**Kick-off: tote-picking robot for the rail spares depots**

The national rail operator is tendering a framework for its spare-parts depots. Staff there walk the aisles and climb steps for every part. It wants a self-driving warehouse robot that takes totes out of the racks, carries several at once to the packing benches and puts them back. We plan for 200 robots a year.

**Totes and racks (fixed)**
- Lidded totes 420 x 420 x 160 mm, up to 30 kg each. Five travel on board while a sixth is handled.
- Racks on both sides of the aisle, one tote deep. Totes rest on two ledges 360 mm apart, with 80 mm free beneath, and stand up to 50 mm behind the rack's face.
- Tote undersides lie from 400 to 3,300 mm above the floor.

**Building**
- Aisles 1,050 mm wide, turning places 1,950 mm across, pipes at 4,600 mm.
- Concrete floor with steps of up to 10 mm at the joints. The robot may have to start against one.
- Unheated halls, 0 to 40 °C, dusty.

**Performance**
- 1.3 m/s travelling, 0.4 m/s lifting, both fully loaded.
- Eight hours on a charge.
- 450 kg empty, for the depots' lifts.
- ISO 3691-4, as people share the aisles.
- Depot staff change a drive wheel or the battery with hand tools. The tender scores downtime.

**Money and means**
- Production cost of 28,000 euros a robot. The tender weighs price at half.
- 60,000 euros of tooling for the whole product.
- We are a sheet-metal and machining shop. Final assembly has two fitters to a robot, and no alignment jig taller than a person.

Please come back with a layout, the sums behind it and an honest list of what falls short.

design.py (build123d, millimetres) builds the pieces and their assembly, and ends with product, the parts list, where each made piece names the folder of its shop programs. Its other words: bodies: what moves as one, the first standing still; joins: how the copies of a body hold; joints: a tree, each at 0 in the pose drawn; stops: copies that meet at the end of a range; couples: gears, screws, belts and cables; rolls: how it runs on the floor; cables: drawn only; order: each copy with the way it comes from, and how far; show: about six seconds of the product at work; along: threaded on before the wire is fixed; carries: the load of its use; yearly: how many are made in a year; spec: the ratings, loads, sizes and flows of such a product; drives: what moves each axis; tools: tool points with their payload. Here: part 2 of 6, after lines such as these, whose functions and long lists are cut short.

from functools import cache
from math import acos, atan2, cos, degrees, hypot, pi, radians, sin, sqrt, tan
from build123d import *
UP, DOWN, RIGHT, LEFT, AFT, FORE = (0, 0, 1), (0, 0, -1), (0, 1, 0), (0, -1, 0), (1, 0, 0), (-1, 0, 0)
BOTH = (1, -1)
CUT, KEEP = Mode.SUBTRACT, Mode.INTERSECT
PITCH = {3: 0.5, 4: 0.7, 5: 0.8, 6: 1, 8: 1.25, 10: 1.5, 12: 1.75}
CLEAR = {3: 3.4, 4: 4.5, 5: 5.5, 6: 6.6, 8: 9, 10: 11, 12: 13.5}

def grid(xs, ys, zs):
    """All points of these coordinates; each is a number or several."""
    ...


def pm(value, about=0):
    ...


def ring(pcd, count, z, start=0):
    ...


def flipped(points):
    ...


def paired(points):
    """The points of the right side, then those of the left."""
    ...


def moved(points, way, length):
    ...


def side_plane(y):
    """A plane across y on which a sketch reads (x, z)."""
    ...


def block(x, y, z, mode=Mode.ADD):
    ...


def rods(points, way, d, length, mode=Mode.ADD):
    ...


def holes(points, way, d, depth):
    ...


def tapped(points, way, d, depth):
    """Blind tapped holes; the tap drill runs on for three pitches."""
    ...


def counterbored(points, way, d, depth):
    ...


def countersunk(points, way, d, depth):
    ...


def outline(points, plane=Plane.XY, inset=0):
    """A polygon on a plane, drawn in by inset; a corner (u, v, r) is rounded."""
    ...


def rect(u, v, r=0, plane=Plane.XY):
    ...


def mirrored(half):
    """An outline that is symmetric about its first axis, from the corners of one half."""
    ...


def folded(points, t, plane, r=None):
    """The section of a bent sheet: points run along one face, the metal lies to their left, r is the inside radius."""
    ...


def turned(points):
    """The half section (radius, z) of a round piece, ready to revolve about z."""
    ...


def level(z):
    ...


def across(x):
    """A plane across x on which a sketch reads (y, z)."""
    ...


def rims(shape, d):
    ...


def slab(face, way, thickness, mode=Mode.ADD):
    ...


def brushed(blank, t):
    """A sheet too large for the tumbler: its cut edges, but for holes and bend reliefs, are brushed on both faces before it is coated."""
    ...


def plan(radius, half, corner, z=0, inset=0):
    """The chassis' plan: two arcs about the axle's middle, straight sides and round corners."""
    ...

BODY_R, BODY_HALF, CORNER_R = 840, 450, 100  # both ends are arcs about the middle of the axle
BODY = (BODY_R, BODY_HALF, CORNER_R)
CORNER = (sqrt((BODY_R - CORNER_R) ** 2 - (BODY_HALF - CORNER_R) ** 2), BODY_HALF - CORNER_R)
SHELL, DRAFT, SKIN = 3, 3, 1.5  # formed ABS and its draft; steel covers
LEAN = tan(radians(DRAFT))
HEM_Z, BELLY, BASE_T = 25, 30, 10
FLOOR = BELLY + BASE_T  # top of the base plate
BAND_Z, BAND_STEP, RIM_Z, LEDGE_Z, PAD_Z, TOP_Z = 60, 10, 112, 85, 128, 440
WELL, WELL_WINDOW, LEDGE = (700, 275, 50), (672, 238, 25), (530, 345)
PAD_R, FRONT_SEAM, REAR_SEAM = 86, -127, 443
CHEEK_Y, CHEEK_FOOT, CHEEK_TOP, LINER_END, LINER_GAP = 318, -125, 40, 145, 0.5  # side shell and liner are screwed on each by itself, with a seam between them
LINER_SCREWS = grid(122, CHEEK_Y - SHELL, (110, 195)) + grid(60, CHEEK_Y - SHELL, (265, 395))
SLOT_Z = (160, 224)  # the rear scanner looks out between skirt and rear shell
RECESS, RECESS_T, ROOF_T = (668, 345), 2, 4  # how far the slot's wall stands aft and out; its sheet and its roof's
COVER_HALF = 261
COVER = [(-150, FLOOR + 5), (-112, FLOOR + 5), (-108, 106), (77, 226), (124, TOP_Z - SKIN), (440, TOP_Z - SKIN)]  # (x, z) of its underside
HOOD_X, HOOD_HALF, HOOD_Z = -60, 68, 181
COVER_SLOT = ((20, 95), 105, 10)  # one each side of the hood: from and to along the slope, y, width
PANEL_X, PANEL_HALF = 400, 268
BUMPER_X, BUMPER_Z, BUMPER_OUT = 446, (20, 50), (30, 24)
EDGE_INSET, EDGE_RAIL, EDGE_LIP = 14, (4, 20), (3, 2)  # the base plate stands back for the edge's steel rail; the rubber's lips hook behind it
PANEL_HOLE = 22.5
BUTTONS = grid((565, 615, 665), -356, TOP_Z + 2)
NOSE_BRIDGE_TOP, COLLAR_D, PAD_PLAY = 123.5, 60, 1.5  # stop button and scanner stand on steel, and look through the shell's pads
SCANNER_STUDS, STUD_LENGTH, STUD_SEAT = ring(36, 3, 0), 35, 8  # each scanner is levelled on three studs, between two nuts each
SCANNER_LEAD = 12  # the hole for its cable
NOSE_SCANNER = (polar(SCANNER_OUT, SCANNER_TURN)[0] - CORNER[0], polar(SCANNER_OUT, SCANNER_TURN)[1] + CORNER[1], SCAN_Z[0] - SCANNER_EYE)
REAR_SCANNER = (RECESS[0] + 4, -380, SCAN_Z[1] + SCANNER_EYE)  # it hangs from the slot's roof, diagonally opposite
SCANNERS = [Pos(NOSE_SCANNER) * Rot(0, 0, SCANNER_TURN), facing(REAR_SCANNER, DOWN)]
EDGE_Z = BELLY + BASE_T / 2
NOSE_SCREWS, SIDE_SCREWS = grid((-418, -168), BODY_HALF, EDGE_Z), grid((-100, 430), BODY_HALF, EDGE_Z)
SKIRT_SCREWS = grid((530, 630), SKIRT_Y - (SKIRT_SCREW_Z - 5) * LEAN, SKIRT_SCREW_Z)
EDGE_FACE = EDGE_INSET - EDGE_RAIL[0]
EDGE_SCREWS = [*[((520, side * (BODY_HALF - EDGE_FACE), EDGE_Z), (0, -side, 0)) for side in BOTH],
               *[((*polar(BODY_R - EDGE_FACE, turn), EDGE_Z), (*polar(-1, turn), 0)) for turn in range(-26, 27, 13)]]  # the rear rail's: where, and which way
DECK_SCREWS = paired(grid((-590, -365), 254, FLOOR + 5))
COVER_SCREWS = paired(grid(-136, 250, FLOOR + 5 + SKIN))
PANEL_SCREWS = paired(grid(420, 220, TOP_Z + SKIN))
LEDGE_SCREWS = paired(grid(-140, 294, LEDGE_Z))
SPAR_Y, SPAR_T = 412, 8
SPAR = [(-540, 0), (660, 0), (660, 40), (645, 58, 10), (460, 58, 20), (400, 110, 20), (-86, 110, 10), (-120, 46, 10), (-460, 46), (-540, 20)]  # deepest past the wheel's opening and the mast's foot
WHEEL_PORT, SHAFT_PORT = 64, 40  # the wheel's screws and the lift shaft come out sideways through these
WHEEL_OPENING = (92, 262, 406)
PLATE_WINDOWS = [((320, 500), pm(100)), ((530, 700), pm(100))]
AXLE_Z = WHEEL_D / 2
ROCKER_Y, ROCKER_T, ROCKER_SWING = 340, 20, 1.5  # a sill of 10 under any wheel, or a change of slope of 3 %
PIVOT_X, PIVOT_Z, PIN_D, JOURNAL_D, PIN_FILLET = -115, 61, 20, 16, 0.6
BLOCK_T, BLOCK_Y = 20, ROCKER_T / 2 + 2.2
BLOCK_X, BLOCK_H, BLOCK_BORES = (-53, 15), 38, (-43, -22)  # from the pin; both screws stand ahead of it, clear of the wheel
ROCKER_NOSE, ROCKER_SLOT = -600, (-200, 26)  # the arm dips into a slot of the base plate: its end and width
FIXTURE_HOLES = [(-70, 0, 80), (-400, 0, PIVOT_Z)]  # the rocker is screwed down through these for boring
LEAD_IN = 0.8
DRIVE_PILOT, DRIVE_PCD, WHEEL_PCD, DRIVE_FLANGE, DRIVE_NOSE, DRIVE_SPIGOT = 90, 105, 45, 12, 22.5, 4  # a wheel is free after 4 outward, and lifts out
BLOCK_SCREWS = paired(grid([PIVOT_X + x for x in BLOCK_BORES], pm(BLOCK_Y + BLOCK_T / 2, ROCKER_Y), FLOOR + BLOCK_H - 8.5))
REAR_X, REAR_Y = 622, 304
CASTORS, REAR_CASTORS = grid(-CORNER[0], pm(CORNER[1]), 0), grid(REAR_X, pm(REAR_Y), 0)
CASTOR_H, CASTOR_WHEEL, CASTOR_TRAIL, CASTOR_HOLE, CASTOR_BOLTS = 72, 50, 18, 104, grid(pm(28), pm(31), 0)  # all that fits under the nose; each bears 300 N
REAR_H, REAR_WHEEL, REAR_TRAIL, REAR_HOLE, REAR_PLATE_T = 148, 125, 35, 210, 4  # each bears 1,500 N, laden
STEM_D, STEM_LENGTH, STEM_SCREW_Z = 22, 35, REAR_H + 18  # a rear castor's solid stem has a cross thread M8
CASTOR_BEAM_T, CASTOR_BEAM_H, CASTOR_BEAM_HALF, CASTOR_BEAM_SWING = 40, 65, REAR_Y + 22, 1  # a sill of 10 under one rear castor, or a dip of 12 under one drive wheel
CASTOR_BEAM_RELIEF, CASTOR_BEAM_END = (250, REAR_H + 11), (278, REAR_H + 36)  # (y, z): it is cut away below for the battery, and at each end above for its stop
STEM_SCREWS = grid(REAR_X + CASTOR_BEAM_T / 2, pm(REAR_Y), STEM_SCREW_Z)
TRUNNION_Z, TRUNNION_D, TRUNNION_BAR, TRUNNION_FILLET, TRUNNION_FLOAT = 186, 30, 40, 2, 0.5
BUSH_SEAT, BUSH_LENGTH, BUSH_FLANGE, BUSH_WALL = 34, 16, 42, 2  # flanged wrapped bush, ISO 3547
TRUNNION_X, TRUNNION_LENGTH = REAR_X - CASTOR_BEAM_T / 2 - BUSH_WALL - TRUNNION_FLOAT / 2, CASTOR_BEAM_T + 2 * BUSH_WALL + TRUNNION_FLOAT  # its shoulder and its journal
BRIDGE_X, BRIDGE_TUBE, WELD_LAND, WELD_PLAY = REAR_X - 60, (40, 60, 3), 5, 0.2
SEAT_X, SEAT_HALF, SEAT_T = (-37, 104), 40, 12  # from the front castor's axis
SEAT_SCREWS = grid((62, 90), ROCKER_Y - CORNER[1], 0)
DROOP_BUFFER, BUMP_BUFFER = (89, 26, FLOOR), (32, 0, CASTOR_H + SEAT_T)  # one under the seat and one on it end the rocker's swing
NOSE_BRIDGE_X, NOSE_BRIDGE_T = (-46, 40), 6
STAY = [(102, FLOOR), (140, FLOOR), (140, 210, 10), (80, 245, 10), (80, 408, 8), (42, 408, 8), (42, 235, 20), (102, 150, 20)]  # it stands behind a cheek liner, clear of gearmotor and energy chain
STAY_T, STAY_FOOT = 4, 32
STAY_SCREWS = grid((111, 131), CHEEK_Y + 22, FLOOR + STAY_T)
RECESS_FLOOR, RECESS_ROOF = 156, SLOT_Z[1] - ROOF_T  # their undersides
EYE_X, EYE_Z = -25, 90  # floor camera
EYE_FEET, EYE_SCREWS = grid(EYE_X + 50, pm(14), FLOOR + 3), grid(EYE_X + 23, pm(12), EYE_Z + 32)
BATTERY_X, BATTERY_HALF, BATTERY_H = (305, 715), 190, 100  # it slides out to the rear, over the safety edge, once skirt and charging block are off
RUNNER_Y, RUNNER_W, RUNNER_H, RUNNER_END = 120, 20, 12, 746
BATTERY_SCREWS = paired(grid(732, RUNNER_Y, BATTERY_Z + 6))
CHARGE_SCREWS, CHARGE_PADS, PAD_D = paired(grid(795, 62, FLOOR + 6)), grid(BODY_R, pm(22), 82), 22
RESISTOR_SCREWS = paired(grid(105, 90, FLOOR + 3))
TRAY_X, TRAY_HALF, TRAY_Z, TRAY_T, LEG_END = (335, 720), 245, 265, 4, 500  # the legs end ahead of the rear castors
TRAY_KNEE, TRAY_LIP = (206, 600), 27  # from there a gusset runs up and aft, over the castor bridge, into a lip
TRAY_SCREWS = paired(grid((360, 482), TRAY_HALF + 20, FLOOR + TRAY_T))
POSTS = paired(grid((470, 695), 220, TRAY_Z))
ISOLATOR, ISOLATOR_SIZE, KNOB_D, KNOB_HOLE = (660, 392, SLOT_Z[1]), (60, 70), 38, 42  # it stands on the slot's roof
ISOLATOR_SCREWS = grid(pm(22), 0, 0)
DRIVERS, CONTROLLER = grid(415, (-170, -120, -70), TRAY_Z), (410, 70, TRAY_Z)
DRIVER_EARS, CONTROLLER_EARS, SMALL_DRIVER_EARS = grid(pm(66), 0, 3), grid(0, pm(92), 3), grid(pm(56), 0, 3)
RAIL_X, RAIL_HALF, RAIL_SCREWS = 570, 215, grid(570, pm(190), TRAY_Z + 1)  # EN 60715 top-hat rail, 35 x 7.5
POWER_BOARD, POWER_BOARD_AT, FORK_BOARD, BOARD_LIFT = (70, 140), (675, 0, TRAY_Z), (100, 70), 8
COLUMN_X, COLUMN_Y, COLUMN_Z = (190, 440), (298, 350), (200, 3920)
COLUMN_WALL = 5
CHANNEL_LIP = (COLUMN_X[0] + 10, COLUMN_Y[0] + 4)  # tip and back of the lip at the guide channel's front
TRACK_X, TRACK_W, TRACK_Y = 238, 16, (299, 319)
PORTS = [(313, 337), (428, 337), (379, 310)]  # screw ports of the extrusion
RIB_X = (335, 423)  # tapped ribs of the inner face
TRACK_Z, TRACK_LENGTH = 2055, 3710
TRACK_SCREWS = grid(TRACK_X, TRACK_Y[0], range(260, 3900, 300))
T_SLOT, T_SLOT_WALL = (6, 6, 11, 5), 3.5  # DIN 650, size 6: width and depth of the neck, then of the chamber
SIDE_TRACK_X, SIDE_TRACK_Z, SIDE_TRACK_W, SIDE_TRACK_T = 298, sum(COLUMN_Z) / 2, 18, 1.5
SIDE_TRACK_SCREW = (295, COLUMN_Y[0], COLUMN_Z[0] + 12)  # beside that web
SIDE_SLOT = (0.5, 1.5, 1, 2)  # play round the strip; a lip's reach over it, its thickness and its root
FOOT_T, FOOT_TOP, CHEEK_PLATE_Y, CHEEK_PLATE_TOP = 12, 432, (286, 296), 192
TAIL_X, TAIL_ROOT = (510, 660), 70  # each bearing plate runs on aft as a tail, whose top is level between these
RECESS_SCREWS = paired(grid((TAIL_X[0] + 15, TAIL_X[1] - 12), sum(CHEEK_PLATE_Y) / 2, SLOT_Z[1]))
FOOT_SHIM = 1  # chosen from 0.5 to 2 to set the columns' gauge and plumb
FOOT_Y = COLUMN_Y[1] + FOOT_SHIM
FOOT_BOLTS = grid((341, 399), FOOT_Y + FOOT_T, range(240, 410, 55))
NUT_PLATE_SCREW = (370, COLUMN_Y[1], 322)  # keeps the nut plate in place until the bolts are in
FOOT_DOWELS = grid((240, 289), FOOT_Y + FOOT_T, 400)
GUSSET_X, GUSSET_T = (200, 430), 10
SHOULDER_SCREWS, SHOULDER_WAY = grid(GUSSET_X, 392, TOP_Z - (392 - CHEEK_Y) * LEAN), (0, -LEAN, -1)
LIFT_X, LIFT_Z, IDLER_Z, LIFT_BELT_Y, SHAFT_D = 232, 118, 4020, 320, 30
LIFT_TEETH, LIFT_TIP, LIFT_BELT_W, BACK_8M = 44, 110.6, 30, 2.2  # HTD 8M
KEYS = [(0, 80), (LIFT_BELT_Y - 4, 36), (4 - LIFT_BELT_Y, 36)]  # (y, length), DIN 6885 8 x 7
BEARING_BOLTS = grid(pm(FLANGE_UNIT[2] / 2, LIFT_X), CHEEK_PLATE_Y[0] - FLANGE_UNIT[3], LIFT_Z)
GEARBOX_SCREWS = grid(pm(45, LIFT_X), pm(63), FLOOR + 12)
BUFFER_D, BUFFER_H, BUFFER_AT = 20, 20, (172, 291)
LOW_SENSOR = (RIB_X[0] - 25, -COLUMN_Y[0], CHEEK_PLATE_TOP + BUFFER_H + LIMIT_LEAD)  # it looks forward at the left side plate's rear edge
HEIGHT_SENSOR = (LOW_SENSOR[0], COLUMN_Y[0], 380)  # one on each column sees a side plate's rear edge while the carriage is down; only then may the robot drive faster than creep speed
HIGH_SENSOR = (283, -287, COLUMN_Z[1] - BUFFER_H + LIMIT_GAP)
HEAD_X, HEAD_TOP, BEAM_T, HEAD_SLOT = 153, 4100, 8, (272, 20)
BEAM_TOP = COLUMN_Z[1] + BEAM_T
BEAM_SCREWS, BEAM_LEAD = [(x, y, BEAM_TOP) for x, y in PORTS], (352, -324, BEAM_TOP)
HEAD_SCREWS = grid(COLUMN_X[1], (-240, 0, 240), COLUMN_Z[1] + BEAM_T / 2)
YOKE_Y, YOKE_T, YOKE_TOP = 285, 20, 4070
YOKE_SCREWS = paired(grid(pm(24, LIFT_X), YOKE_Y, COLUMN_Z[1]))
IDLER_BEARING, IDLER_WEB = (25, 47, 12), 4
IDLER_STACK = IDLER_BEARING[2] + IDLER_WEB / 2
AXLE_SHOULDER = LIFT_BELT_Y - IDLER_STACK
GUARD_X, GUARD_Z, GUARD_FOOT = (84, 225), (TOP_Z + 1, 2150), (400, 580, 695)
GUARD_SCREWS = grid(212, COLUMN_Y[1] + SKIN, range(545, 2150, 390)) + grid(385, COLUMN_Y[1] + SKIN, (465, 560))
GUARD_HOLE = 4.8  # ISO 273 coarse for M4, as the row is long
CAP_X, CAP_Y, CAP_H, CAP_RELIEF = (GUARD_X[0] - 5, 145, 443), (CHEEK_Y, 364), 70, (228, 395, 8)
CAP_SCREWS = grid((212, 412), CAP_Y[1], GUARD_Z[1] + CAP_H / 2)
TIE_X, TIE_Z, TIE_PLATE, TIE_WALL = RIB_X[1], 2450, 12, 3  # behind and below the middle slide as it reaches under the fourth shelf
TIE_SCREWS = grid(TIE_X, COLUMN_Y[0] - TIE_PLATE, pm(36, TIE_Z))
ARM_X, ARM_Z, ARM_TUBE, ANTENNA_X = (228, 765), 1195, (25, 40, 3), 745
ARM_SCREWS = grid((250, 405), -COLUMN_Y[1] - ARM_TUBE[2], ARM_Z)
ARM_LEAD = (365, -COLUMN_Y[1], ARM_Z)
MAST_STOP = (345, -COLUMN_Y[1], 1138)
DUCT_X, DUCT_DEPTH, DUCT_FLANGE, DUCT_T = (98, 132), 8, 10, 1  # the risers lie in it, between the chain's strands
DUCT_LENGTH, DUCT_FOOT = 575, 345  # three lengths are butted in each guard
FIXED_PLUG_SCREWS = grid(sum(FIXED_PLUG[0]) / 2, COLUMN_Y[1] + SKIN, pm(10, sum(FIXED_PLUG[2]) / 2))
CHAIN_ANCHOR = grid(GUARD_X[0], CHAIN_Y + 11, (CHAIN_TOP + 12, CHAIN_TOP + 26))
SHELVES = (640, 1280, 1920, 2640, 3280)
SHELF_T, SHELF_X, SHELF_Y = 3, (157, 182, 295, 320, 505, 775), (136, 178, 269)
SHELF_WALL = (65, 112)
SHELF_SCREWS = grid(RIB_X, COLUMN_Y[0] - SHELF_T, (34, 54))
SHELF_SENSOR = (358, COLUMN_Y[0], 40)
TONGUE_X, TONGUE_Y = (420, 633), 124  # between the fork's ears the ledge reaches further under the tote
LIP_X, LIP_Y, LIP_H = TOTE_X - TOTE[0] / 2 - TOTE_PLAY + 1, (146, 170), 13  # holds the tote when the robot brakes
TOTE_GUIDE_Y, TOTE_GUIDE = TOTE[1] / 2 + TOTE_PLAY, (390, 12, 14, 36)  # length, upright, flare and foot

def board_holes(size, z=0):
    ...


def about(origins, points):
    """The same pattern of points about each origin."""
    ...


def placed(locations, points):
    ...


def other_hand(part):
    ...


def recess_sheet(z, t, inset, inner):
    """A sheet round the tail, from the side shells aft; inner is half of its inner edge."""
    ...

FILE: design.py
@cache
def slot_wall_blank():
    (x, y), low = RECESS, RECESS_FLOOR + RECESS_T
    with BuildPart() as wall:
        slab(folded(mirrored([(REAR_SEAM, BODY_HALF - EDGE_INSET), (REAR_SEAM, y), (x, y)])[::-1], RECESS_T, level(low), 3), UP, RECESS_ROOF - low)
    return wall.part


@cache
def make_slot_wall():
    return brushed(slot_wall_blank(), RECESS_T)


@cache
def slot_roof_blank():
    x, y, tab = RECESS[0] - 5, RECESS[1] - 5, RECESS_SCREWS[0][1] - 10
    with BuildPart() as roof:
        recess_sheet(RECESS_ROOF, ROOF_T, EDGE_INSET, [(TAIL_X[0], y, 10), (TAIL_X[0], tab, 10), (x, tab, 10)])
        holes(RECESS_SCREWS, DOWN, CLEAR[5], ROOF_T)
        holes([(x, y, SLOT_Z[1]) for x, y, _ in placed(SCANNERS[1:], SCANNER_STUDS)], DOWN, CLEAR[5], ROOF_T)
        holes([(*REAR_SCANNER[:2], SLOT_Z[1])], DOWN, SCANNER_LEAD, ROOF_T)
        holes(about([ISOLATOR], ISOLATOR_SCREWS), DOWN, CLEAR[4], ROOF_T)
    return roof.part


@cache
def make_slot_roof():
    return brushed(slot_roof_blank(), ROOF_T)


# ---------------------------------------------------------------- steel covers
@cache
def make_deck():
    with BuildPart() as deck:
        slab(plan(*WELL, FLOOR + SHELL, 4), UP, 2)
        block((-BODY_R, COVER[1][0] - 3), pm(BODY_HALF), (0, RIM_Z), KEEP)
        holes(CASTORS, UP, 2 * PAD_R + 8, RIM_Z)
        holes([(x, y, FLOOR + 5) for x, y, _ in DECK_SCREWS + COVER_SCREWS], DOWN, CLEAR[5], 2)
    return deck.part


def slope(a, b):
    """The plane of a cover's underside from a to b: x runs up the slope, z points outward."""
    way = Vector(b[0] - a[0], 0, b[1] - a[1]).normalized()
    return Plane(origin=(a[0], 0, a[1]), x_dir=way, z_dir=(-way.Z, 0, way.X))


@cache
def cover_sheet():
    ramp, (along, out, width) = slope(*COVER[2:4]), COVER_SLOT
    with BuildPart() as cover:
        slab(folded(COVER, SKIN, side_plane(3 - COVER_HALF), 3), RIGHT, 2 * COVER_HALF - 6)
        block((320, COVER[-1][0]), pm(COLUMN_Y[0] - 2), (TOP_Z - SKIN, TOP_Z))
        slab(rect((66, 128), pm(32), 5, ramp), ramp.z_dir, SKIN, CUT)  # for the floor camera
        slab([rect(along, pm(width / 2, y), width / 2, ramp) for y in pm(out)], ramp.z_dir, SKIN, CUT)
        holes(COVER_SCREWS, DOWN, CLEAR[5], SKIN)
        holes(moved(PANEL_SCREWS, DOWN, SKIN), DOWN, 6.4, SKIN)
    return cover.part


def winged_cover(sheet):
    steep, length = slope(*COVER[3:5]), (Vector(COVER[4]) - Vector(COVER[3])).length
    with BuildPart() as cover:
        add(sheet)
        wings = [(COVER_HALF - SKIN, -60), (COVER_HALF - SKIN, 0), (SKIN - COVER_HALF, 0), (SKIN - COVER_HALF, -60)][::-1]
        slab(folded(wings, SKIN, Plane(steep.from_local_coords((8, 0, 0)), RIGHT, steep.x_dir)), steep.x_dir, length - 30)
    return cover.part


@cache
def make_sloped_cover():
    return winged_cover(brushed(cover_sheet(), SKIN))


@cache
def make_camera_hood():
    ramp = slope(*COVER[2:4]).offset(SKIN)
    with BuildPart() as hood:
        slab(folded([(-HOOD_HALF + SKIN, 100), (-HOOD_HALF + SKIN, HOOD_Z), (HOOD_HALF - SKIN, HOOD_Z), (HOOD_HALF - SKIN, 100)], SKIN, across(HOOD_X + 3.5)), AFT, 40)
        slab(outline([(HOOD_X - 5, 90), (HOOD_X + 80, 90), *[tuple(ramp.from_local_coords((s, 0, 0)))[::2] for s in (140, 45)]], side_plane(-HOOD_HALF)), RIGHT, 2 * HOOD_HALF, CUT)
        foot = ramp.origin.Z + (HOOD_X + SKIN - ramp.origin.X) * ramp.x_dir.Z / ramp.x_dir.X
        slab(folded([(HOOD_X + SKIN, foot), (HOOD_X + SKIN, HOOD_Z), (HOOD_X + 64.5, HOOD_Z)], SKIN, side_plane(3.5 - HOOD_HALF)), RIGHT, 2 * HOOD_HALF - 7)
    return hood.part


@cache
def rear_panel_blank():
    with BuildPart() as panel:
        slab(plan(BODY_R - 34, PANEL_HALF, 20, TOP_Z), UP, SKIN)
        block((PANEL_X, BODY_R), pm(BODY_HALF), (0, 2 * TOP_Z), KEEP)
        holes([(x, y, TOP_Z + SKIN) for x, y, _ in POSTS + PANEL_SCREWS], DOWN, CLEAR[5], SKIN)
    return panel.part


@cache
def make_rear_panel():
    return brushed(rear_panel_blank(), SKIN)


@cache
def make_button_plate():
    with BuildPart() as plate:
        slab(rect(pm(85), pm(30), 14), DOWN, 2)
        holes([(x - BUTTONS[1][0], 0, 0) for x, _, _ in BUTTONS], DOWN, PANEL_HOLE, 2)
    return plate.part


# ---------------------------------------------------------------- welded frame
@cache
def make_base_plate():
    down, (half, inner, outer), (slot_end, slot_width) = lambda points: [(x, y, FLOOR) for x, y, _ in points], WHEEL_OPENING, ROCKER_SLOT
    with BuildPart() as plate:
        slab(plan(*BODY, BELLY, EDGE_INSET), UP, BASE_T)
        slab(rect(pm(BUMPER_X - 2), pm(BODY_HALF - SHELL), 2, level(BELLY)), UP, BASE_T)
        for side in BOTH:
            slab(rect(pm(half), (side * inner, side * outer), 10, level(BELLY)), UP, BASE_T, CUT)
            slab(rect((-CORNER[0], slot_end), pm(slot_width / 2, side * ROCKER_Y), 10, level(BELLY)), UP, BASE_T, CUT)
        slab([rect(x, y, 20, level(BELLY)) for x, y in PLATE_WINDOWS], UP, BASE_T, CUT)
        holes(down(CASTORS), DOWN, CASTOR_HOLE, BASE_T)
        holes(down(REAR_CASTORS), DOWN, REAR_HOLE, BASE_T)
        holes([(EYE_X, 0, FLOOR)], DOWN, 56, BASE_T)
        holes(down(BLOCK_SCREWS + GEARBOX_SCREWS), DOWN, 8, BASE_T)
        holes(down(TRAY_SCREWS + CHARGE_SCREWS + paired(about(CASTORS[:1], [DROOP_BUFFER]))), DOWN, 6, BASE_T)
        holes(down(LEDGE_SCREWS), DOWN, CLEAR[5], BASE_T)
        holes(down(DECK_SCREWS + COVER_SCREWS + EYE_FEET + RESISTOR_SCREWS + paired(STAY_SCREWS)), DOWN, 5, BASE_T)
        edge = moved(NOSE_SCREWS + SIDE_SCREWS, LEFT, SHELL)
        tapped(edge, LEFT, 5, 11)
        tapped(flipped(edge), RIGHT, 5, 11)
        for end in BOTH:
            for (x, y, z), (u, v, _) in EDGE_SCREWS:
                tapped(moved([(end * x, end * y, z)], (end * u, end * v, 0), EDGE_RAIL[0]), (end * u, end * v, 0), 5, 13)
    return plate.part


def edge_band(outer, inner, z, mode=Mode.ADD):
    """A band round the tail, between two insets from the body's plan and two heights."""
    band = (plan(*BODY, z[0], outer) - plan(*BODY, z[0], inner)) & rect((BUMPER_X, 2 * BODY_R), pm(BODY_R), 0, level(z[0]))
    slab(band, UP, z[1] - z[0], mode)


@cache
def make_edge_rail():
    """Rolled to the base plate's end, and screwed to its edge; it backs the safety edge."""
    with BuildPart() as rail:
        edge_band(EDGE_FACE, EDGE_INSET, pm(-EDGE_RAIL[1] / 2, EDGE_Z))
        for point, way in EDGE_SCREWS:
            countersunk([point], way, 5, EDGE_RAIL[0] + 1)
    return rail.part


@cache
def make_spar():
    with BuildPart() as spar:
        slab(outline(SPAR, side_plane(-SPAR_T / 2)), RIGHT, SPAR_T)
        holes([(0, SPAR_T / 2, AXLE_Z - FLOOR)], LEFT, WHEEL_PORT, SPAR_T)
        holes([(LIFT_X, SPAR_T / 2, LIFT_Z - FLOOR)], LEFT, SHAFT_PORT, SPAR_T)
        holes([(x, SPAR_T / 2, z - FLOOR) for x, _, z in SKIRT_SCREWS], LEFT, 5, SPAR_T)
    return spar.part


@cache
def make_mast_foot():
    with BuildPart() as foot:
        slab(outline([(COLUMN_X[0] - 10, FLOOR), (COLUMN_X[1], FLOOR), (COLUMN_X[1], FOOT_TOP), (COLUMN_X[0] - 10, FOOT_TOP, 6)], side_plane(-FOOT_T / 2)), RIGHT, FOOT_T)
        holes([(x, FOOT_T / 2, z) for x, _, z in FOOT_BOLTS], LEFT, CLEAR[12], FOOT_T)
        holes([(x, FOOT_T / 2, z) for x, _, z in FOOT_DOWELS], LEFT, 10, FOOT_T)
        holes([(LIFT_X, FOOT_T / 2, LIFT_Z)], LEFT, SHAFT_PORT, FOOT_T)
    return foot.part


@cache
def make_foot_shim():
    with BuildPart() as shim:
        slab(rect(COLUMN_X, (COLUMN_Z[0], FOOT_TOP), 2, side_plane(-FOOT_SHIM / 2)), RIGHT, FOOT_SHIM)
        holes([(x, FOOT_SHIM / 2, z) for x, _, z in FOOT_BOLTS + FOOT_DOWELS], LEFT, CLEAR[12], FOOT_SHIM)
    return shim.part


@cache
def make_gusset():
    y0, y1 = FOOT_Y + FOOT_T, SPAR_Y
    top = lambda y: TOP_Z - SHELL - (y - CHEEK_Y) * LEAN - 0.02
    with BuildPart() as gusset:
        slab(outline([(y0, FLOOR), (y1, FLOOR), (y1, top(y1)), (y0, top(y0))], across(-GUSSET_T / 2)), AFT, GUSSET_T)
        tapped([(0, y, z) for _, y, z in moved(SHOULDER_SCREWS[:1], SHOULDER_WAY, SHELL - 1)], SHOULDER_WAY, 5, 13)
    return gusset.part


@cache
def make_bearing_plate():
    """Its tail carries the castor bridge and the slot's lining, and stops the castor beam's end from above."""
    t, knee = CHEEK_PLATE_Y[1] - CHEEK_PLATE_Y[0], TRUNNION_Z - BRIDGE_TUBE[1] / 2 - WELD_LAND
    back, front = pm(BRIDGE_TUBE[0] / 2 + WELD_LAND, BRIDGE_X)
    stop = CASTOR_BEAM_END[1] + CHEEK_PLATE_Y[1] * tan(radians(CASTOR_BEAM_SWING))
    tail = [(COLUMN_X[1], TAIL_ROOT, 20), (front, knee, 20), (back, knee, 10), (back, stop, 8), (TAIL_X[1], stop, 5), (TAIL_X[1], RECESS_ROOF, 2), (TAIL_X[0], RECESS_ROOF, 20), (COLUMN_X[1], CHEEK_PLATE_TOP, 20)]
    with BuildPart() as plate:
        slab(outline([(LINER_END + 5, FLOOR), (COLUMN_X[1], FLOOR), *tail, (LINER_END + 5, CHEEK_PLATE_TOP)], side_plane(-t / 2)), RIGHT, t)
        slab(rect(pm(28, LIFT_X), (LIFT_Z - 28, 300), 28, side_plane(-t / 2)), RIGHT, t, CUT)
        holes([(x, t / 2, z) for x, _, z in BEARING_BOLTS], LEFT, 10, t)
        tapped([(BUFFER_AT[0], 0, CHEEK_PLATE_TOP)], DOWN, 6, 12)
        tapped([(x, 0, RECESS_ROOF) for x, y, _ in RECESS_SCREWS if y > 0], DOWN, 5, 10)
    return plate.part


@cache
def make_column_seat():
    half = (FOOT_Y - CHEEK_PLATE_Y[1]) / 2
    with BuildPart() as seat:
        slab(rect((302, COLUMN_X[1]), pm(half)), DOWN, 20)
        slab(rect((330, 412), pm(12), 12), DOWN, 20, CUT)
    return seat.part

@cache
def make_castor_bridge():
    """A tube over the battery, from one bearing plate's tail to the other; the trunnion goes through both its walls."""
    width, height, wall = BRIDGE_TUBE
    section = rect(pm(width / 2), pm(height / 2), 2 * wall, side_plane(-CHEEK_PLATE_Y[0])) - rect(pm(width / 2 - wall), pm(height / 2 - wall), wall, side_plane(-CHEEK_PLATE_Y[0]))
    with BuildPart() as bridge:
        slab(section, RIGHT, 2 * CHEEK_PLATE_Y[0])
        holes([(width / 2, 0, 0)], FORE, TRUNNION_BAR + WELD_PLAY, width)
        holes([(-width / 2, BATTERY_HALF, 0)], AFT, 4, wall)  # vent for welding
    return bridge.part


@cache
def make_trunnion():
    """z = 0 is its shoulder; the journal is masked from the frame's coat."""
    bar, journal, root = TRUNNION_BAR / 2, TRUNNION_D / 2 - 0.025, BRIDGE_X - BRIDGE_TUBE[0] / 2 - WELD_LAND - TRUNNION_X
    with BuildPart() as pin:
        revolve(turned([(0, root), (bar - LEAD_IN, root), (bar, root + LEAD_IN), (bar, 0), (journal, 0, TRUNNION_FILLET),
                        (journal, TRUNNION_LENGTH - LEAD_IN), (journal - LEAD_IN, TRUNNION_LENGTH), (0, TRUNNION_LENGTH)]), Axis.Z)
        tapped([(0, 0, TRUNNION_LENGTH)], DOWN, 12, 20)
    return pin.part


@cache
def make_nose_bridge():
    """It spans a front castor: the right one carries the scanner, the left one the stop button."""
    half, under = CASTOR_HOLE / 2 + 2, NOSE_BRIDGE_TOP - NOSE_BRIDGE_T
    on_top = lambda points: [(x - CASTORS[0][0], y - CASTORS[0][1], NOSE_BRIDGE_TOP) for x, y, _ in points]
    with BuildPart() as bridge:
        slab(folded([(-half, FLOOR), (-half, under), (half, under), (half, FLOOR)], NOSE_BRIDGE_T, across(NOSE_BRIDGE_X[0]), 7.5), AFT, NOSE_BRIDGE_X[1] - NOSE_BRIDGE_X[0])
        holes(on_top(CASTORS[:1]), DOWN, PANEL_HOLE, NOSE_BRIDGE_T)
        holes(on_top(placed(SCANNERS[:1], SCANNER_STUDS)), DOWN, CLEAR[5], NOSE_BRIDGE_T)
        holes(on_top([NOSE_SCANNER]), DOWN, SCANNER_LEAD, NOSE_BRIDGE_T)
    return bridge.part


@cache
def make_battery_guide():
    with BuildPart() as guide:
        slab(outline([(BATTERY_X[0], 0), (BATTERY_X[1], 0), (BATTERY_X[1], 25), (BATTERY_X[1] - 15, 40), (BATTERY_X[0], 40, 5)], side_plane(-1.5)), RIGHT, 3)
    return guide.part


@cache
def make_battery_runner():
    with BuildPart() as runner:
        block((BATTERY_X[0], RUNNER_END), pm(RUNNER_W / 2), (0, RUNNER_H))
        holes([(BATTERY_SCREWS[0][0], 0, RUNNER_H)], DOWN, 8, RUNNER_H)
    return runner.part


@cache
def make_right_liner_stay():
    with BuildPart() as stay:
        slab(folded([(CHEEK_Y, TOP_Z), (CHEEK_Y, FLOOR), (CHEEK_Y + STAY_FOOT, FLOOR)], STAY_T, across(0)), AFT, LINER_END)
        slab(outline(STAY, side_plane(CHEEK_Y)), RIGHT, STAY_FOOT, KEEP)
        holes(moved(LINER_SCREWS, RIGHT, SHELL), RIGHT, 4, STAY_T)
        holes(STAY_SCREWS, DOWN, CLEAR[5], STAY_T)
    return stay.part


@cache
def make_left_liner_stay():
    return other_hand(make_right_liner_stay())


# ---------------------------------------------------------------- bogies
@cache
def rocker_blank():
    heel, low, high = SEAT_X[1] - CORNER[0], PIVOT_Z - 18, PIVOT_Z + 18  # behind the castor's seat the arm drops, to swing under the nose shell's ledge
    with BuildPart() as rocker:
        slab(outline([(ROCKER_NOSE, low + 2, 5), (PIVOT_X + 10, low, 60), (-30, PIVOT_Z - 7), (30, 145), (-30, 145), (PIVOT_X + 10, high, 20), (heel + 12, CASTOR_H - 3, 20), (heel, CASTOR_H), (ROCKER_NOSE, CASTOR_H)],
                     side_plane(-ROCKER_T / 2)), RIGHT, ROCKER_T)
        rods([(0, -ROCKER_T / 2, AXLE_Z)], RIGHT, 128, ROCKER_T)
        holes([(0, -ROCKER_T / 2, AXLE_Z)], RIGHT, DRIVE_PILOT, ROCKER_T)
        holes([(u, -ROCKER_T / 2, AXLE_Z + v) for u, v, _ in ring(DRIVE_PCD, 6, 0, 30)], RIGHT, 6, ROCKER_T)
        holes([(PIVOT_X, -ROCKER_T / 2, PIVOT_Z)], RIGHT, PIN_D, ROCKER_T)
        holes(moved(FIXTURE_HOLES, LEFT, ROCKER_T / 2), RIGHT, CLEAR[6], ROCKER_T)
        tapped([(x - CORNER[0], 0, CASTOR_H) for x, _, _ in SEAT_SCREWS], DOWN, 8, 15)
    return rocker.part


@cache
def make_rocker():
    with BuildPart() as rocker:
        add(rocker_blank())
        chamfer(rims(rocker.part, DRIVE_PILOT), LEAD_IN)
    return rocker.part


@cache
def make_rocker_pin():
    seat, journal, end = PIN_D / 2 + 0.02, JOURNAL_D / 2 - 0.025, BLOCK_Y + BLOCK_T
    half = [(journal - 0.8, end), (journal, end - 0.8), (journal, ROCKER_T / 2 - 0.5, PIN_FILLET), (seat - 0.5, ROCKER_T / 2 - 0.5), (seat, ROCKER_T / 2 - 1)]
    with BuildPart() as pin:
        revolve(turned([(0, end), *mirrored(half), (0, -end)]), Axis.Z)
    return pin.part


@cache
def make_rocker_bush():
    bore, seat = JOURNAL_D / 2, PIN_D / 2 + 0.02
    with BuildPart() as bush:
        revolve(turned([(bore, -2), (13, -2), (13, 0), (seat, 0), (seat, BLOCK_T - 1.5), (seat - 0.5, BLOCK_T - 1), (bore + 0.4, BLOCK_T - 1), (bore, BLOCK_T - 1.4)]), Axis.Z)
    return bush.part


@cache
def make_pivot_block():
    with BuildPart() as part:
        block(BLOCK_X, pm(BLOCK_T / 2), (0, BLOCK_H))
        holes([(0, -BLOCK_T / 2, PIVOT_Z - FLOOR)], RIGHT, PIN_D, BLOCK_T)
        counterbored(grid(BLOCK_BORES, 0, BLOCK_H), DOWN, 8, BLOCK_H)
    return part.part


@cache
def make_castor_seat():
    """It lies on a rocker's nose; z = 0 is its middle, and the left one is the same piece turned over."""
    up = lambda points: [(x, y, SEAT_T / 2) for x, y, _ in points]
    with BuildPart() as seat:
        slab(rect(SEAT_X, pm(SEAT_HALF), 8, level(-SEAT_T / 2)), UP, SEAT_T)
        holes(up([(0, 0, 0)]), DOWN, 34, SEAT_T)  # room for the stop button as the seat rises
        holes(up(CASTOR_BOLTS + [BUMP_BUFFER]), DOWN, 6, SEAT_T)
        holes(up(SEAT_SCREWS), DOWN, CLEAR[8], SEAT_T)
    return seat.part


@cache
def castor_beam_blank():
    (relief_y, relief_z), (end_y, end_z), top = CASTOR_BEAM_RELIEF, CASTOR_BEAM_END, REAR_H + CASTOR_BEAM_H
    with BuildPart() as beam:
        block(pm(CASTOR_BEAM_T / 2), pm(CASTOR_BEAM_HALF), (REAR_H, top))
        block(pm(CASTOR_BEAM_T / 2), pm(relief_y), (REAR_H, relief_z), CUT)
        for side in BOTH:
            block(pm(CASTOR_BEAM_T / 2), (side * end_y, side * CASTOR_BEAM_HALF), (end_z, top), CUT)
        holes([(CASTOR_BEAM_T / 2, 0, TRUNNION_Z)], FORE, BUSH_SEAT, CASTOR_BEAM_T)
        holes(grid(0, pm(REAR_Y), REAR_H), UP, STEM_D, end_z - REAR_H)
        holes(moved(STEM_SCREWS, FORE, REAR_X), FORE, CLEAR[8], CASTOR_BEAM_T / 2)
    return beam.part


@cache
def make_castor_beam():
    """It swings on the trunnion, with a rear castor in each end."""
    with BuildPart() as beam:
        add(castor_beam_blank())
        chamfer(rims(beam.part, BUSH_SEAT) + [rim for rim in rims(beam.part, STEM_D) if rim.center().Z < STEM_SCREW_Z], LEAD_IN)
    return beam.part


@cache
def make_tube(outer, inner, length):
    with BuildPart() as tube:
        revolve(turned([(inner / 2, 0), (outer / 2, 0), (outer / 2, length), (inner / 2, length)]), Axis.Z)
    return tube.part


# ---------------------------------------------------------------- carriers of the electrics
@cache
def make_electronics_tray():
    inner, foot = TRAY_HALF - TRAY_T, TRAY_HALF + 32
    section = [(-foot, FLOOR), (-inner, FLOOR), (-inner, TRAY_Z - TRAY_T), (inner, TRAY_Z - TRAY_T), (inner, FLOOR), (foot, FLOOR)]
    up = lambda points: [(x, y, TRAY_Z) for x, y, _ in points]
    with BuildPart() as tray:
        slab(folded(section, TRAY_T, across(TRAY_X[0]), 6), AFT, TRAY_X[1] - TRAY_X[0])
        slab(outline([(LEG_END, 0), (LEG_END, TRAY_KNEE[0], 20), (TRAY_KNEE[1], TRAY_Z - TRAY_LIP, 20), (TRAY_X[1], TRAY_Z - TRAY_LIP), (TRAY_X[1], 0)], side_plane(-foot)), RIGHT, 2 * foot, CUT)
        slab(rect((TRAY_X[0] + 40, LEG_END - 45), (FLOOR + 50, TRAY_Z - 45), 20, side_plane(-TRAY_HALF)), RIGHT, 2 * TRAY_HALF, CUT)
        holes(TRAY_SCREWS, DOWN, CLEAR[6], TRAY_T)
        holes(POSTS, DOWN, CLEAR[5], TRAY_T)
        holes(up(about(DRIVERS, DRIVER_EARS) + about([CONTROLLER], CONTROLLER_EARS) + RAIL_SCREWS), DOWN, 4, TRAY_T)
        holes(about([POWER_BOARD_AT], board_holes(POWER_BOARD)), DOWN, 3, TRAY_T)
    return tray.part


def hex_post(length):
    with BuildPart() as post:
        with BuildSketch():
            RegularPolygon(6.5, 6, major_radius=False)
        extrude(amount=length)
        tapped([(0, 0, 0)], UP, 5, 13)
        tapped([(0, 0, length)], DOWN, 5, 13)
    return post.part


@cache
def make_hatch_post():
    return hex_post(TOP_Z - SHELL - TRAY_Z)


@cache
def make_ledge_post():
    return hex_post(LEDGE_Z - SHELL - FLOOR)


@cache
def make_camera_bracket():
    x = EYE_SCREWS[0][0] - 3
    with BuildPart() as bracket:
        slab(folded([(x, EYE_Z + 42), (x, FLOOR), (x + 45, FLOOR)], 3, side_plane(-24)), RIGHT, 48)
        holes(EYE_FEET, DOWN, CLEAR[5], 3)
        holes(EYE_SCREWS, FORE, CLEAR[4], 3)
    return bracket.part


def bare_board(size):
    with BuildPart() as board:
        slab(rect(pm(size[0] / 2), pm(size[1] / 2)), UP, 1.6)
        holes(board_holes(size), UP, 3.2, 1.6)
    return board.part


@cache
def make_power_board():
    return bare_board(POWER_BOARD)


@cache
def make_fork_board():
    return bare_board(FORK_BOARD)


# ---------------------------------------------------------------- mast
def column_section():
    """The right column's extrusion: guide channel in front, then the belt's chamber, then the cable chamber."""
    (x0, x1), (y0, y1), floor = COLUMN_X, COLUMN_Y, TRACK_Y[1]
    back, seat = y1 - COLUMN_WALL, TRACK_W / 2 + 0.1
    rib = [(seat + 3, floor, 1), (seat + 3, floor - 3, 1), (seat, floor - 3, 1), (seat, floor)]  # one each side of the track takes the rollers' push
    neck, lip, chamber, depth = T_SLOT
    slot = [(neck / 2, floor), (neck / 2, floor + lip), (chamber / 2, floor + lip), (chamber / 2, floor + lip + depth, 0.5)]
    boss, boss_y = chamber / 2 + T_SLOT_WALL, floor + lip + depth + T_SLOT_WALL
    ribs = [(TRACK_X + side * u, *rest) for side in (-1, 1) for u, *rest in (rib + slot)[::-side]]
    play, reach, thick, root = SIDE_SLOT
    flank, tip, crest, bed = SIDE_TRACK_W / 2 + play, SIDE_TRACK_W / 2 - reach, y0 - play - thick, y0 + SIDE_TRACK_T
    hook = [(flank + root, y0, 0.4), (flank + root, crest, 0.4), (tip, crest, 0.4), (tip, y0 - play, 0.4), (flank, y0 - play, 0.3), (flank, bed, 0.3)]
    hooks = [(SIDE_TRACK_X + side * u, *rest) for side in (-1, 1) for u, *rest in hook[::-side]]
    outer = [(x0, y0, 2), (CHANNEL_LIP[0], y0, 1), (*CHANNEL_LIP, 1), (x0 + 4, CHANNEL_LIP[1], 1), (x0 + 4, floor, 1), *ribs, (276, floor, 1), (276, y0, 1), *hooks,
             (352, y0, 1), (352, y0 + 4, 1), (410, y0 + 4, 1), (410, y0, 1), (x1, y0, 2), (x1, y1, 2), (x0, y1, 2)]
    front = [(x0 + 4, floor + 4, 1), (TRACK_X - boss, floor + 4, 1), (TRACK_X - boss, boss_y, 1), (TRACK_X + boss, boss_y, 1), (TRACK_X + boss, floor + 4, 1), (276, floor + 4, 1), (276, back, 1), (x0 + 4, back, 1)]
    belt = [(279.5, bed + 3, 1), (298, bed + 3, 1), (298, back, 1), (279.5, back, 1)]
    cables = [(301.5, bed + 3, 1), (328, bed + 3, 1), (328, y0 + 10, 1), (342, y0 + 10, 1), (342, y0 + 7.5, 1), (371, y0 + 7.5, 1), (371, y0 + 20, 6), (387, y0 + 20, 6), (387, y0 + 7.5, 1), (416, y0 + 7.5, 1),
              (416, y0 + 10, 1), (x1 - 4, y0 + 10, 1), (x1 - 4, 329, 1), (420, 329, 6), (420, back, 1), (321, back, 1), (321, 329, 6), (301.5, 329, 1)]
    ports = [Wire.make_circle((8 - PITCH[8]) / 2, Plane(origin=(x, y, 0))) for x, y in PORTS]
    return Face(outline(outer).outer_wire(), [outline(room).outer_wire() for room in (front, belt, cables)] + ports)


def shelf_points(points):
    return [(x, y, z + level_z) for level_z in SHELVES for x, y, z in points]


@cache
def column_body():
    inner = lambda points: [(x, COLUMN_Y[0], z) for x, _, z in points]
    outer = lambda points: [(x, COLUMN_Y[1], z) for x, _, z in points]
    with BuildPart() as column:
        slab(Pos(0, 0, COLUMN_Z[0]) * column_section(), UP, COLUMN_Z[1] - COLUMN_Z[0])
        holes([(x, y, COLUMN_Z[1]) for x, y in PORTS], DOWN, 8, 22)
        holes(inner(shelf_points(SHELF_SCREWS)), RIGHT, 6, 10)
        holes(inner(TIE_SCREWS), RIGHT, 8, 10)
        holes([SIDE_TRACK_SCREW], RIGHT, 3, 10)
        holes(grid(RIB_X[0], COLUMN_Y[0], pm(8, HEIGHT_SENSOR[2])), RIGHT, 4, 10)
        holes(outer(FOOT_BOLTS), LEFT, CLEAR[12], COLUMN_WALL)
        holes(outer(FOOT_DOWELS), LEFT, 10, COLUMN_WALL)
        countersunk([NUT_PLATE_SCREW], LEFT, 5, COLUMN_WALL)
        holes(outer(GUARD_SCREWS + CAP_SCREWS), LEFT, 4, COLUMN_WALL)
    return column.part


@cache
def make_right_column():
    with BuildPart() as column:
        add(column_body())
        holes(shelf_points([SHELF_SENSOR]), RIGHT, 16, 8)
    return column.part


@cache
def make_left_column():
    with BuildPart() as column:
        add(other_hand(column_body()))
        holes([MAST_STOP], RIGHT, 22, COLUMN_WALL)
        holes([ARM_LEAD], RIGHT, 14, COLUMN_WALL)
        holes(grid(RIB_X[0], LOW_SENSOR[1], pm(8, LOW_SENSOR[2])), LEFT, 4, 10)
        holes([(x, -COLUMN_Y[1], z) for x, _, z in ARM_SCREWS], RIGHT, 5, COLUMN_WALL)
    return column.part


@cache
def make_track():
    with BuildPart() as track:
        block(pm(TRACK_W / 2), (0, TRACK_Y[1] - TRACK_Y[0]), pm(TRACK_LENGTH / 2))
        countersunk([(0, 0, z - TRACK_Z) for _, _, z in TRACK_SCREWS], RIGHT, 5, TRACK_Y[1] - TRACK_Y[0])
    return track.part


@cache
def make_side_track():
    x, _, z = SIDE_TRACK_SCREW
    with BuildPart() as strip:
        Box(SIDE_TRACK_W, SIDE_TRACK_T, TRACK_LENGTH)
        holes([(x - SIDE_TRACK_X, -SIDE_TRACK_T / 2, z - SIDE_TRACK_Z)], RIGHT, CLEAR[3], SIDE_TRACK_T)
    return strip.part


@cache
def make_nut_plate():
    with BuildPart() as plate:
        slab(rect((323, 417), (FOOT_BOLTS[0][2] - 22, FOOT_BOLTS[-1][2] + 22), 3, side_plane(-6)), RIGHT, 12)
        holes([(x, -6, z) for x, _, z in FOOT_BOLTS], RIGHT, 12, 12)
        holes([(NUT_PLATE_SCREW[0], -6, NUT_PLATE_SCREW[2])], RIGHT, 5, 12)
    return plate.part


@cache
def make_head_beam():
    up = lambda points: [(p[0], p[1], BEAM_TOP) for p in points]
    with BuildPart() as beam:
        slab(rect((HEAD_X + 5, COLUMN_X[1] - SKIN), pm(COLUMN_Y[1] - 3), 3, level(COLUMN_Z[1])), UP, BEAM_T)
        slab(rect((200, 395), pm(225), 30, level(COLUMN_Z[1])), UP, BEAM_T, CUT)
        for side in BOTH:
            slab(rect((HEAD_X - 10, 188), (side * 302, side * 360), 4, level(COLUMN_Z[1])), UP, BEAM_T, CUT)
            slab(rect((280, 297), pm(18, side * LIFT_BELT_Y), 4, level(COLUMN_Z[1])), UP, BEAM_T, CUT)
        holes(paired(BEAM_SCREWS) + up(YOKE_SCREWS), DOWN, CLEAR[8], BEAM_T)
        holes(paired(up([BUFFER_AT])), DOWN, 6, BEAM_T)
        holes(up([HIGH_SENSOR]), DOWN, 12, BEAM_T)
        holes([BEAM_LEAD], DOWN, 14, BEAM_T)
        tapped(moved(HEAD_SCREWS, FORE, SKIN), FORE, 4, 10)
    return beam.part


@cache
def head_cover_blank():
    (x0, x1), y, z0, z1 = (HEAD_X + SKIN, COLUMN_X[1] - SKIN), COLUMN_Y[1] - SKIN, COLUMN_Z[1], HEAD_TOP - SKIN
    with BuildPart() as cover:
        slab(folded([(x0, z0), (x0, z1), (x1, z1), (x1, z0)], SKIN, side_plane(2 - y)), RIGHT, 2 * y - 4)
        slab(folded([(-y, z0), (-y, z1), (y, z1), (y, z0)], SKIN, across(x0 + 2)), AFT, x1 - x0 - 4)
        for side in BOTH:
            block((HEAD_X, x0), (side * HEAD_SLOT[0], side * y), (z0, HEAD_TOP - HEAD_SLOT[1]), CUT)
        holes(HEAD_SCREWS, FORE, CLEAR[4], SKIN)
    return cover.part


@cache
def make_head_cover():
    return brushed(head_cover_blank(), SKIN)


@cache
def make_axle_yoke():
    """The idler axle slides in the window; a jack screw draws it up and tensions the belt."""
    with BuildPart() as yoke:
        slab(outline([(-35, BEAM_TOP), (35, BEAM_TOP), (35, YOKE_TOP, 12), (-35, YOKE_TOP, 12)], side_plane(-YOKE_T / 2)), RIGHT, YOKE_T)
        slab(rect(pm(SHAFT_D / 2 + 0.2), (IDLER_Z - 35, IDLER_Z + 30), SHAFT_D / 2 + 0.2, side_plane(-YOKE_T / 2)), RIGHT, YOKE_T, CUT)
        holes([(0, 0, YOKE_TOP)], DOWN, CLEAR[10], 30)
        tapped(grid(pm(24), 0, BEAM_TOP), UP, 8, 20)
    return yoke.part


@cache
def make_idler_axle():
    journal, end = IDLER_BEARING[0] / 2 + 0.005, LIFT_BELT_Y + IDLER_STACK - 0.3
    half = [(journal - 0.8, end), (journal, end - 0.8), (journal, AXLE_SHOULDER), (SHAFT_D / 2, AXLE_SHOULDER)]
    with BuildPart() as axle:
        revolve(turned([(0, end), *half, *[(r, -z) for r, z in half[::-1]], (0, -end)]), Axis.Z)
        tapped([(0, 0, end)], DOWN, 8, 18)
        tapped([(0, 0, -end)], UP, 8, 18)
        holes(grid(0, SHAFT_D / 2, pm(YOKE_Y)), LEFT, 10, SHAFT_D)
    return axle.part


@cache
def make_lift_idler():
    """z = 0 is the middle of the belt, whose teeth run on the plain tread; a bearing is pressed in from each side of the web."""
    seat, web, run, edge = IDLER_BEARING[1] / 2 - 0.01, IDLER_WEB / 2 - 0.1, LIFT_TIP / 2, LIFT_BELT_W / 2 + 1  # N7 seats
    half = [(run, edge), (run + 5, edge), (run + 5, edge + 3), (seat + 0.8, edge + 3), (seat, edge + 2.2), (seat, web), (20, web)]
    with BuildPart() as idler:
        revolve(turned([*half, *[(r, -z) for r, z in half[::-1]]]), Axis.Z)
    return idler.part


@cache
def make_lift_shaft():
    """The keyways face +x."""
    end = LIFT_BELT_Y + 19
    with BuildPart() as shaft:
        rods([(0, 0, -end)], UP, SHAFT_D, 2 * end)
        chamfer(rims(shaft.part, SHAFT_D), 1)
        slab([rect(pm(4), pm(length / 2, y), 4, across(SHAFT_D / 2 - 4)) for y, length in KEYS], AFT, 4, CUT)
    return shaft.part


@cache
def guard_blank():
    (x0, x1), y, (foot_x, low, high) = GUARD_X, COLUMN_Y[1], GUARD_FOOT
    with BuildPart() as guard:
        slab(folded([(x0 + SKIN, CHEEK_Y), (x0 + SKIN, y), (foot_x, y)], SKIN, level(GUARD_Z[0])), UP, GUARD_Z[1] - GUARD_Z[0])
        slab(outline([(x1, GUARD_Z[1] + 1), (x1, high, 10), (foot_x, low, 12), (foot_x, 0), (foot_x + 9, 0), (foot_x + 9, GUARD_Z[1] + 1)], side_plane(y)), RIGHT, SKIN, CUT)
        holes(GUARD_SCREWS, LEFT, GUARD_HOLE, SKIN)
        holes(CHAIN_ANCHOR, AFT, CLEAR[4], SKIN)
        holes(FIXED_PLUG_SCREWS, LEFT, CLEAR[4], SKIN)
    return guard.part


@cache
def make_right_guard():
    return brushed(guard_blank(), SKIN)


@cache
def make_left_guard():
    return other_hand(make_right_guard())


@cache
def make_cable_duct():
    """A hat section, spot-welded inside a guard; z = 0 is its middle, y = 0 the guard's face."""
    x0, x1 = DUCT_X
    with BuildPart() as duct:
        slab(folded([(x1 + DUCT_FLANGE, 0), (x1, 0), (x1, -DUCT_DEPTH), (x0, -DUCT_DEPTH), (x0, 0), (x0 - DUCT_FLANGE, 0)], DUCT_T, level(-DUCT_LENGTH / 2)), UP, DUCT_LENGTH)
    return duct.part


@cache
def make_guard_cap():
    """y = 0 is the column's outer face; the left one is the same piece turned over."""
    (x0, x1, x2), out, (u0, u1, depth) = CAP_X, CAP_Y[1] - COLUMN_Y[1], CAP_RELIEF
    with BuildPart() as cap:
        block((x0, x2), (CAP_Y[0] - COLUMN_Y[1], out), pm(CAP_H / 2))
        block((x1, x2), (-50, 0), pm(CAP_H / 2), CUT)
        block((u0, u1), (0, depth), pm(CAP_H / 2), CUT)
        counterbored([(x, out, 0) for x, _, _ in CAP_SCREWS], LEFT, 4, out)
    return cap.part


@cache
def make_tie_tube():
    with BuildPart() as tube:
        slab(rect(pm(15), pm(20), TIE_WALL + 1, side_plane(TIE_PLATE - COLUMN_Y[0])), RIGHT, 2 * (COLUMN_Y[0] - TIE_PLATE))
        slab(rect(pm(15 - TIE_WALL), pm(20 - TIE_WALL), 1, side_plane(-COLUMN_Y[0])), RIGHT, 2 * COLUMN_Y[0], CUT)
    return tube.part


@cache
def make_tie_plate():
    with BuildPart() as plate:
        slab(rect(pm(17), pm(58), 5, side_plane(-TIE_PLATE / 2)), RIGHT, TIE_PLATE)
        holes([(0, -TIE_PLATE / 2, z - TIE_Z) for _, _, z in TIE_SCREWS], RIGHT, CLEAR[8], TIE_PLATE)
        holes([(0, -TIE_PLATE / 2, 0)], RIGHT, 6, TIE_PLATE)  # vent
    return plate.part


@cache
def make_antenna_arm():
    w, h, wall = ARM_TUBE
    with BuildPart() as arm:
        slab(rect(pm(w / 2), pm(h / 2), 4, across(ARM_X[0])), AFT, ARM_X[1] - ARM_X[0])
        slab(rect(pm(w / 2 - wall), pm(h / 2 - wall), 4 - wall, across(ARM_X[0])), AFT, ARM_X[1] - ARM_X[0], CUT)
        holes([(x, w / 2, 0) for x, _, _ in ARM_SCREWS], LEFT, CLEAR[5], wall)
        holes([(x, -w / 2, 0) for x, _, _ in ARM_SCREWS], RIGHT, 9.5, wall)  # the screws go through and clamp the inner wall alone
        holes([(ARM_LEAD[0], w / 2, 0)], LEFT, 18, wall)  # room for the grommet's lip
        holes([(ANTENNA_X, 0, h / 2)], DOWN, 10, wall)
    return arm.part

# ---------------------------------------------------------------- shelves: two arms with the fork's channel between them, and a back
@cache
def shelf_sheet():
    (tip, knee, notch, root, step, end), (inner, narrow, outer), (low, high), wall = SHELF_X, SHELF_Y, SHELF_WALL, COLUMN_Y[0] - SHELF_T
    t = SHELF_T
    with BuildPart() as arm:
        slab(folded([(wall, high), (wall, 0), (narrow, 0)], t, across(root)), AFT, end - root)
        slab(outline([(root - 1, low), (step - 20, low, 10), (step, high, 10), (step + 20, high), (step + 20, high + 9), (root - 1, high + 9)], side_plane(wall)), RIGHT, t, CUT)
        slab(outline([(knee + 4, inner + 2 * t), (notch, inner + 2 * t), (notch, narrow, 6), (root + 9, narrow), (root + 9, outer), (knee + 4, outer)]), DOWN, t)
        slab(folded([(knee + 20, 0), (knee, 0), (tip, -15)], t, side_plane(inner + 2 * t + 2)), RIGHT, outer - inner - 2 * t - 2)  # lead-in
        slab(folded([(inner + 20, 0), (inner, 0), (inner, -22)], t, across(knee + 4)), AFT, notch - knee - 4)
        slab(rect(TONGUE_X, (TONGUE_Y, narrow + 20), 12), DOWN, t)
        holes(SHELF_SCREWS, RIGHT, CLEAR[6], t)
    return arm.part


def shelf_arm(sheet, sensor=False):
    """The sheet with its lip; the right one also carries the shelf's sensor."""
    with BuildPart() as arm:
        add(sheet)
        slab(folded([(SHELF_X[2] - 15, -SHELF_T), (LIP_X, -SHELF_T), (LIP_X, LIP_H)], SHELF_T, side_plane(LIP_Y[0])), RIGHT, LIP_Y[1] - LIP_Y[0])
        if sensor:
            holes([SHELF_SENSOR], LEFT, 12, SHELF_T)
    return arm.part


@cache
def make_right_shelf_arm():
    return shelf_arm(brushed(shelf_sheet(), SHELF_T), sensor=True)


@cache
def make_left_shelf_arm():
    return other_hand(shelf_arm(brushed(shelf_sheet(), SHELF_T)))


@cache
def tote_guide_blank():
    """The tote is lowered between two of these, and their flares centre it; y = 0 is the face toward it."""
    length, upright, flare, foot = TOTE_GUIDE
    with BuildPart() as guide:
        slab(folded([(flare, upright + flare), (0, upright), (0, 0), (foot, 0)], SKIN, across(-length / 2)), AFT, length)
    return guide.part


@cache
def make_tote_guide():
    return brushed(tote_guide_blank(), SKIN)


@cache
def shelf_back_blank():
    """It stands clear above the fork's plate."""
    x, y = SHELF_X[-1] - SHELF_T, COLUMN_Y[0] - 2 * SHELF_T
    with BuildPart() as back:
        slab(folded([(x - 60, y), (x, y), (x, -y), (x - 60, -y)], SHELF_T, level(50)), UP, SHELF_WALL[1] - 50)
    return back.part


@cache
def make_shelf_back():
    return brushed(shelf_back_blank(), SHELF_T)
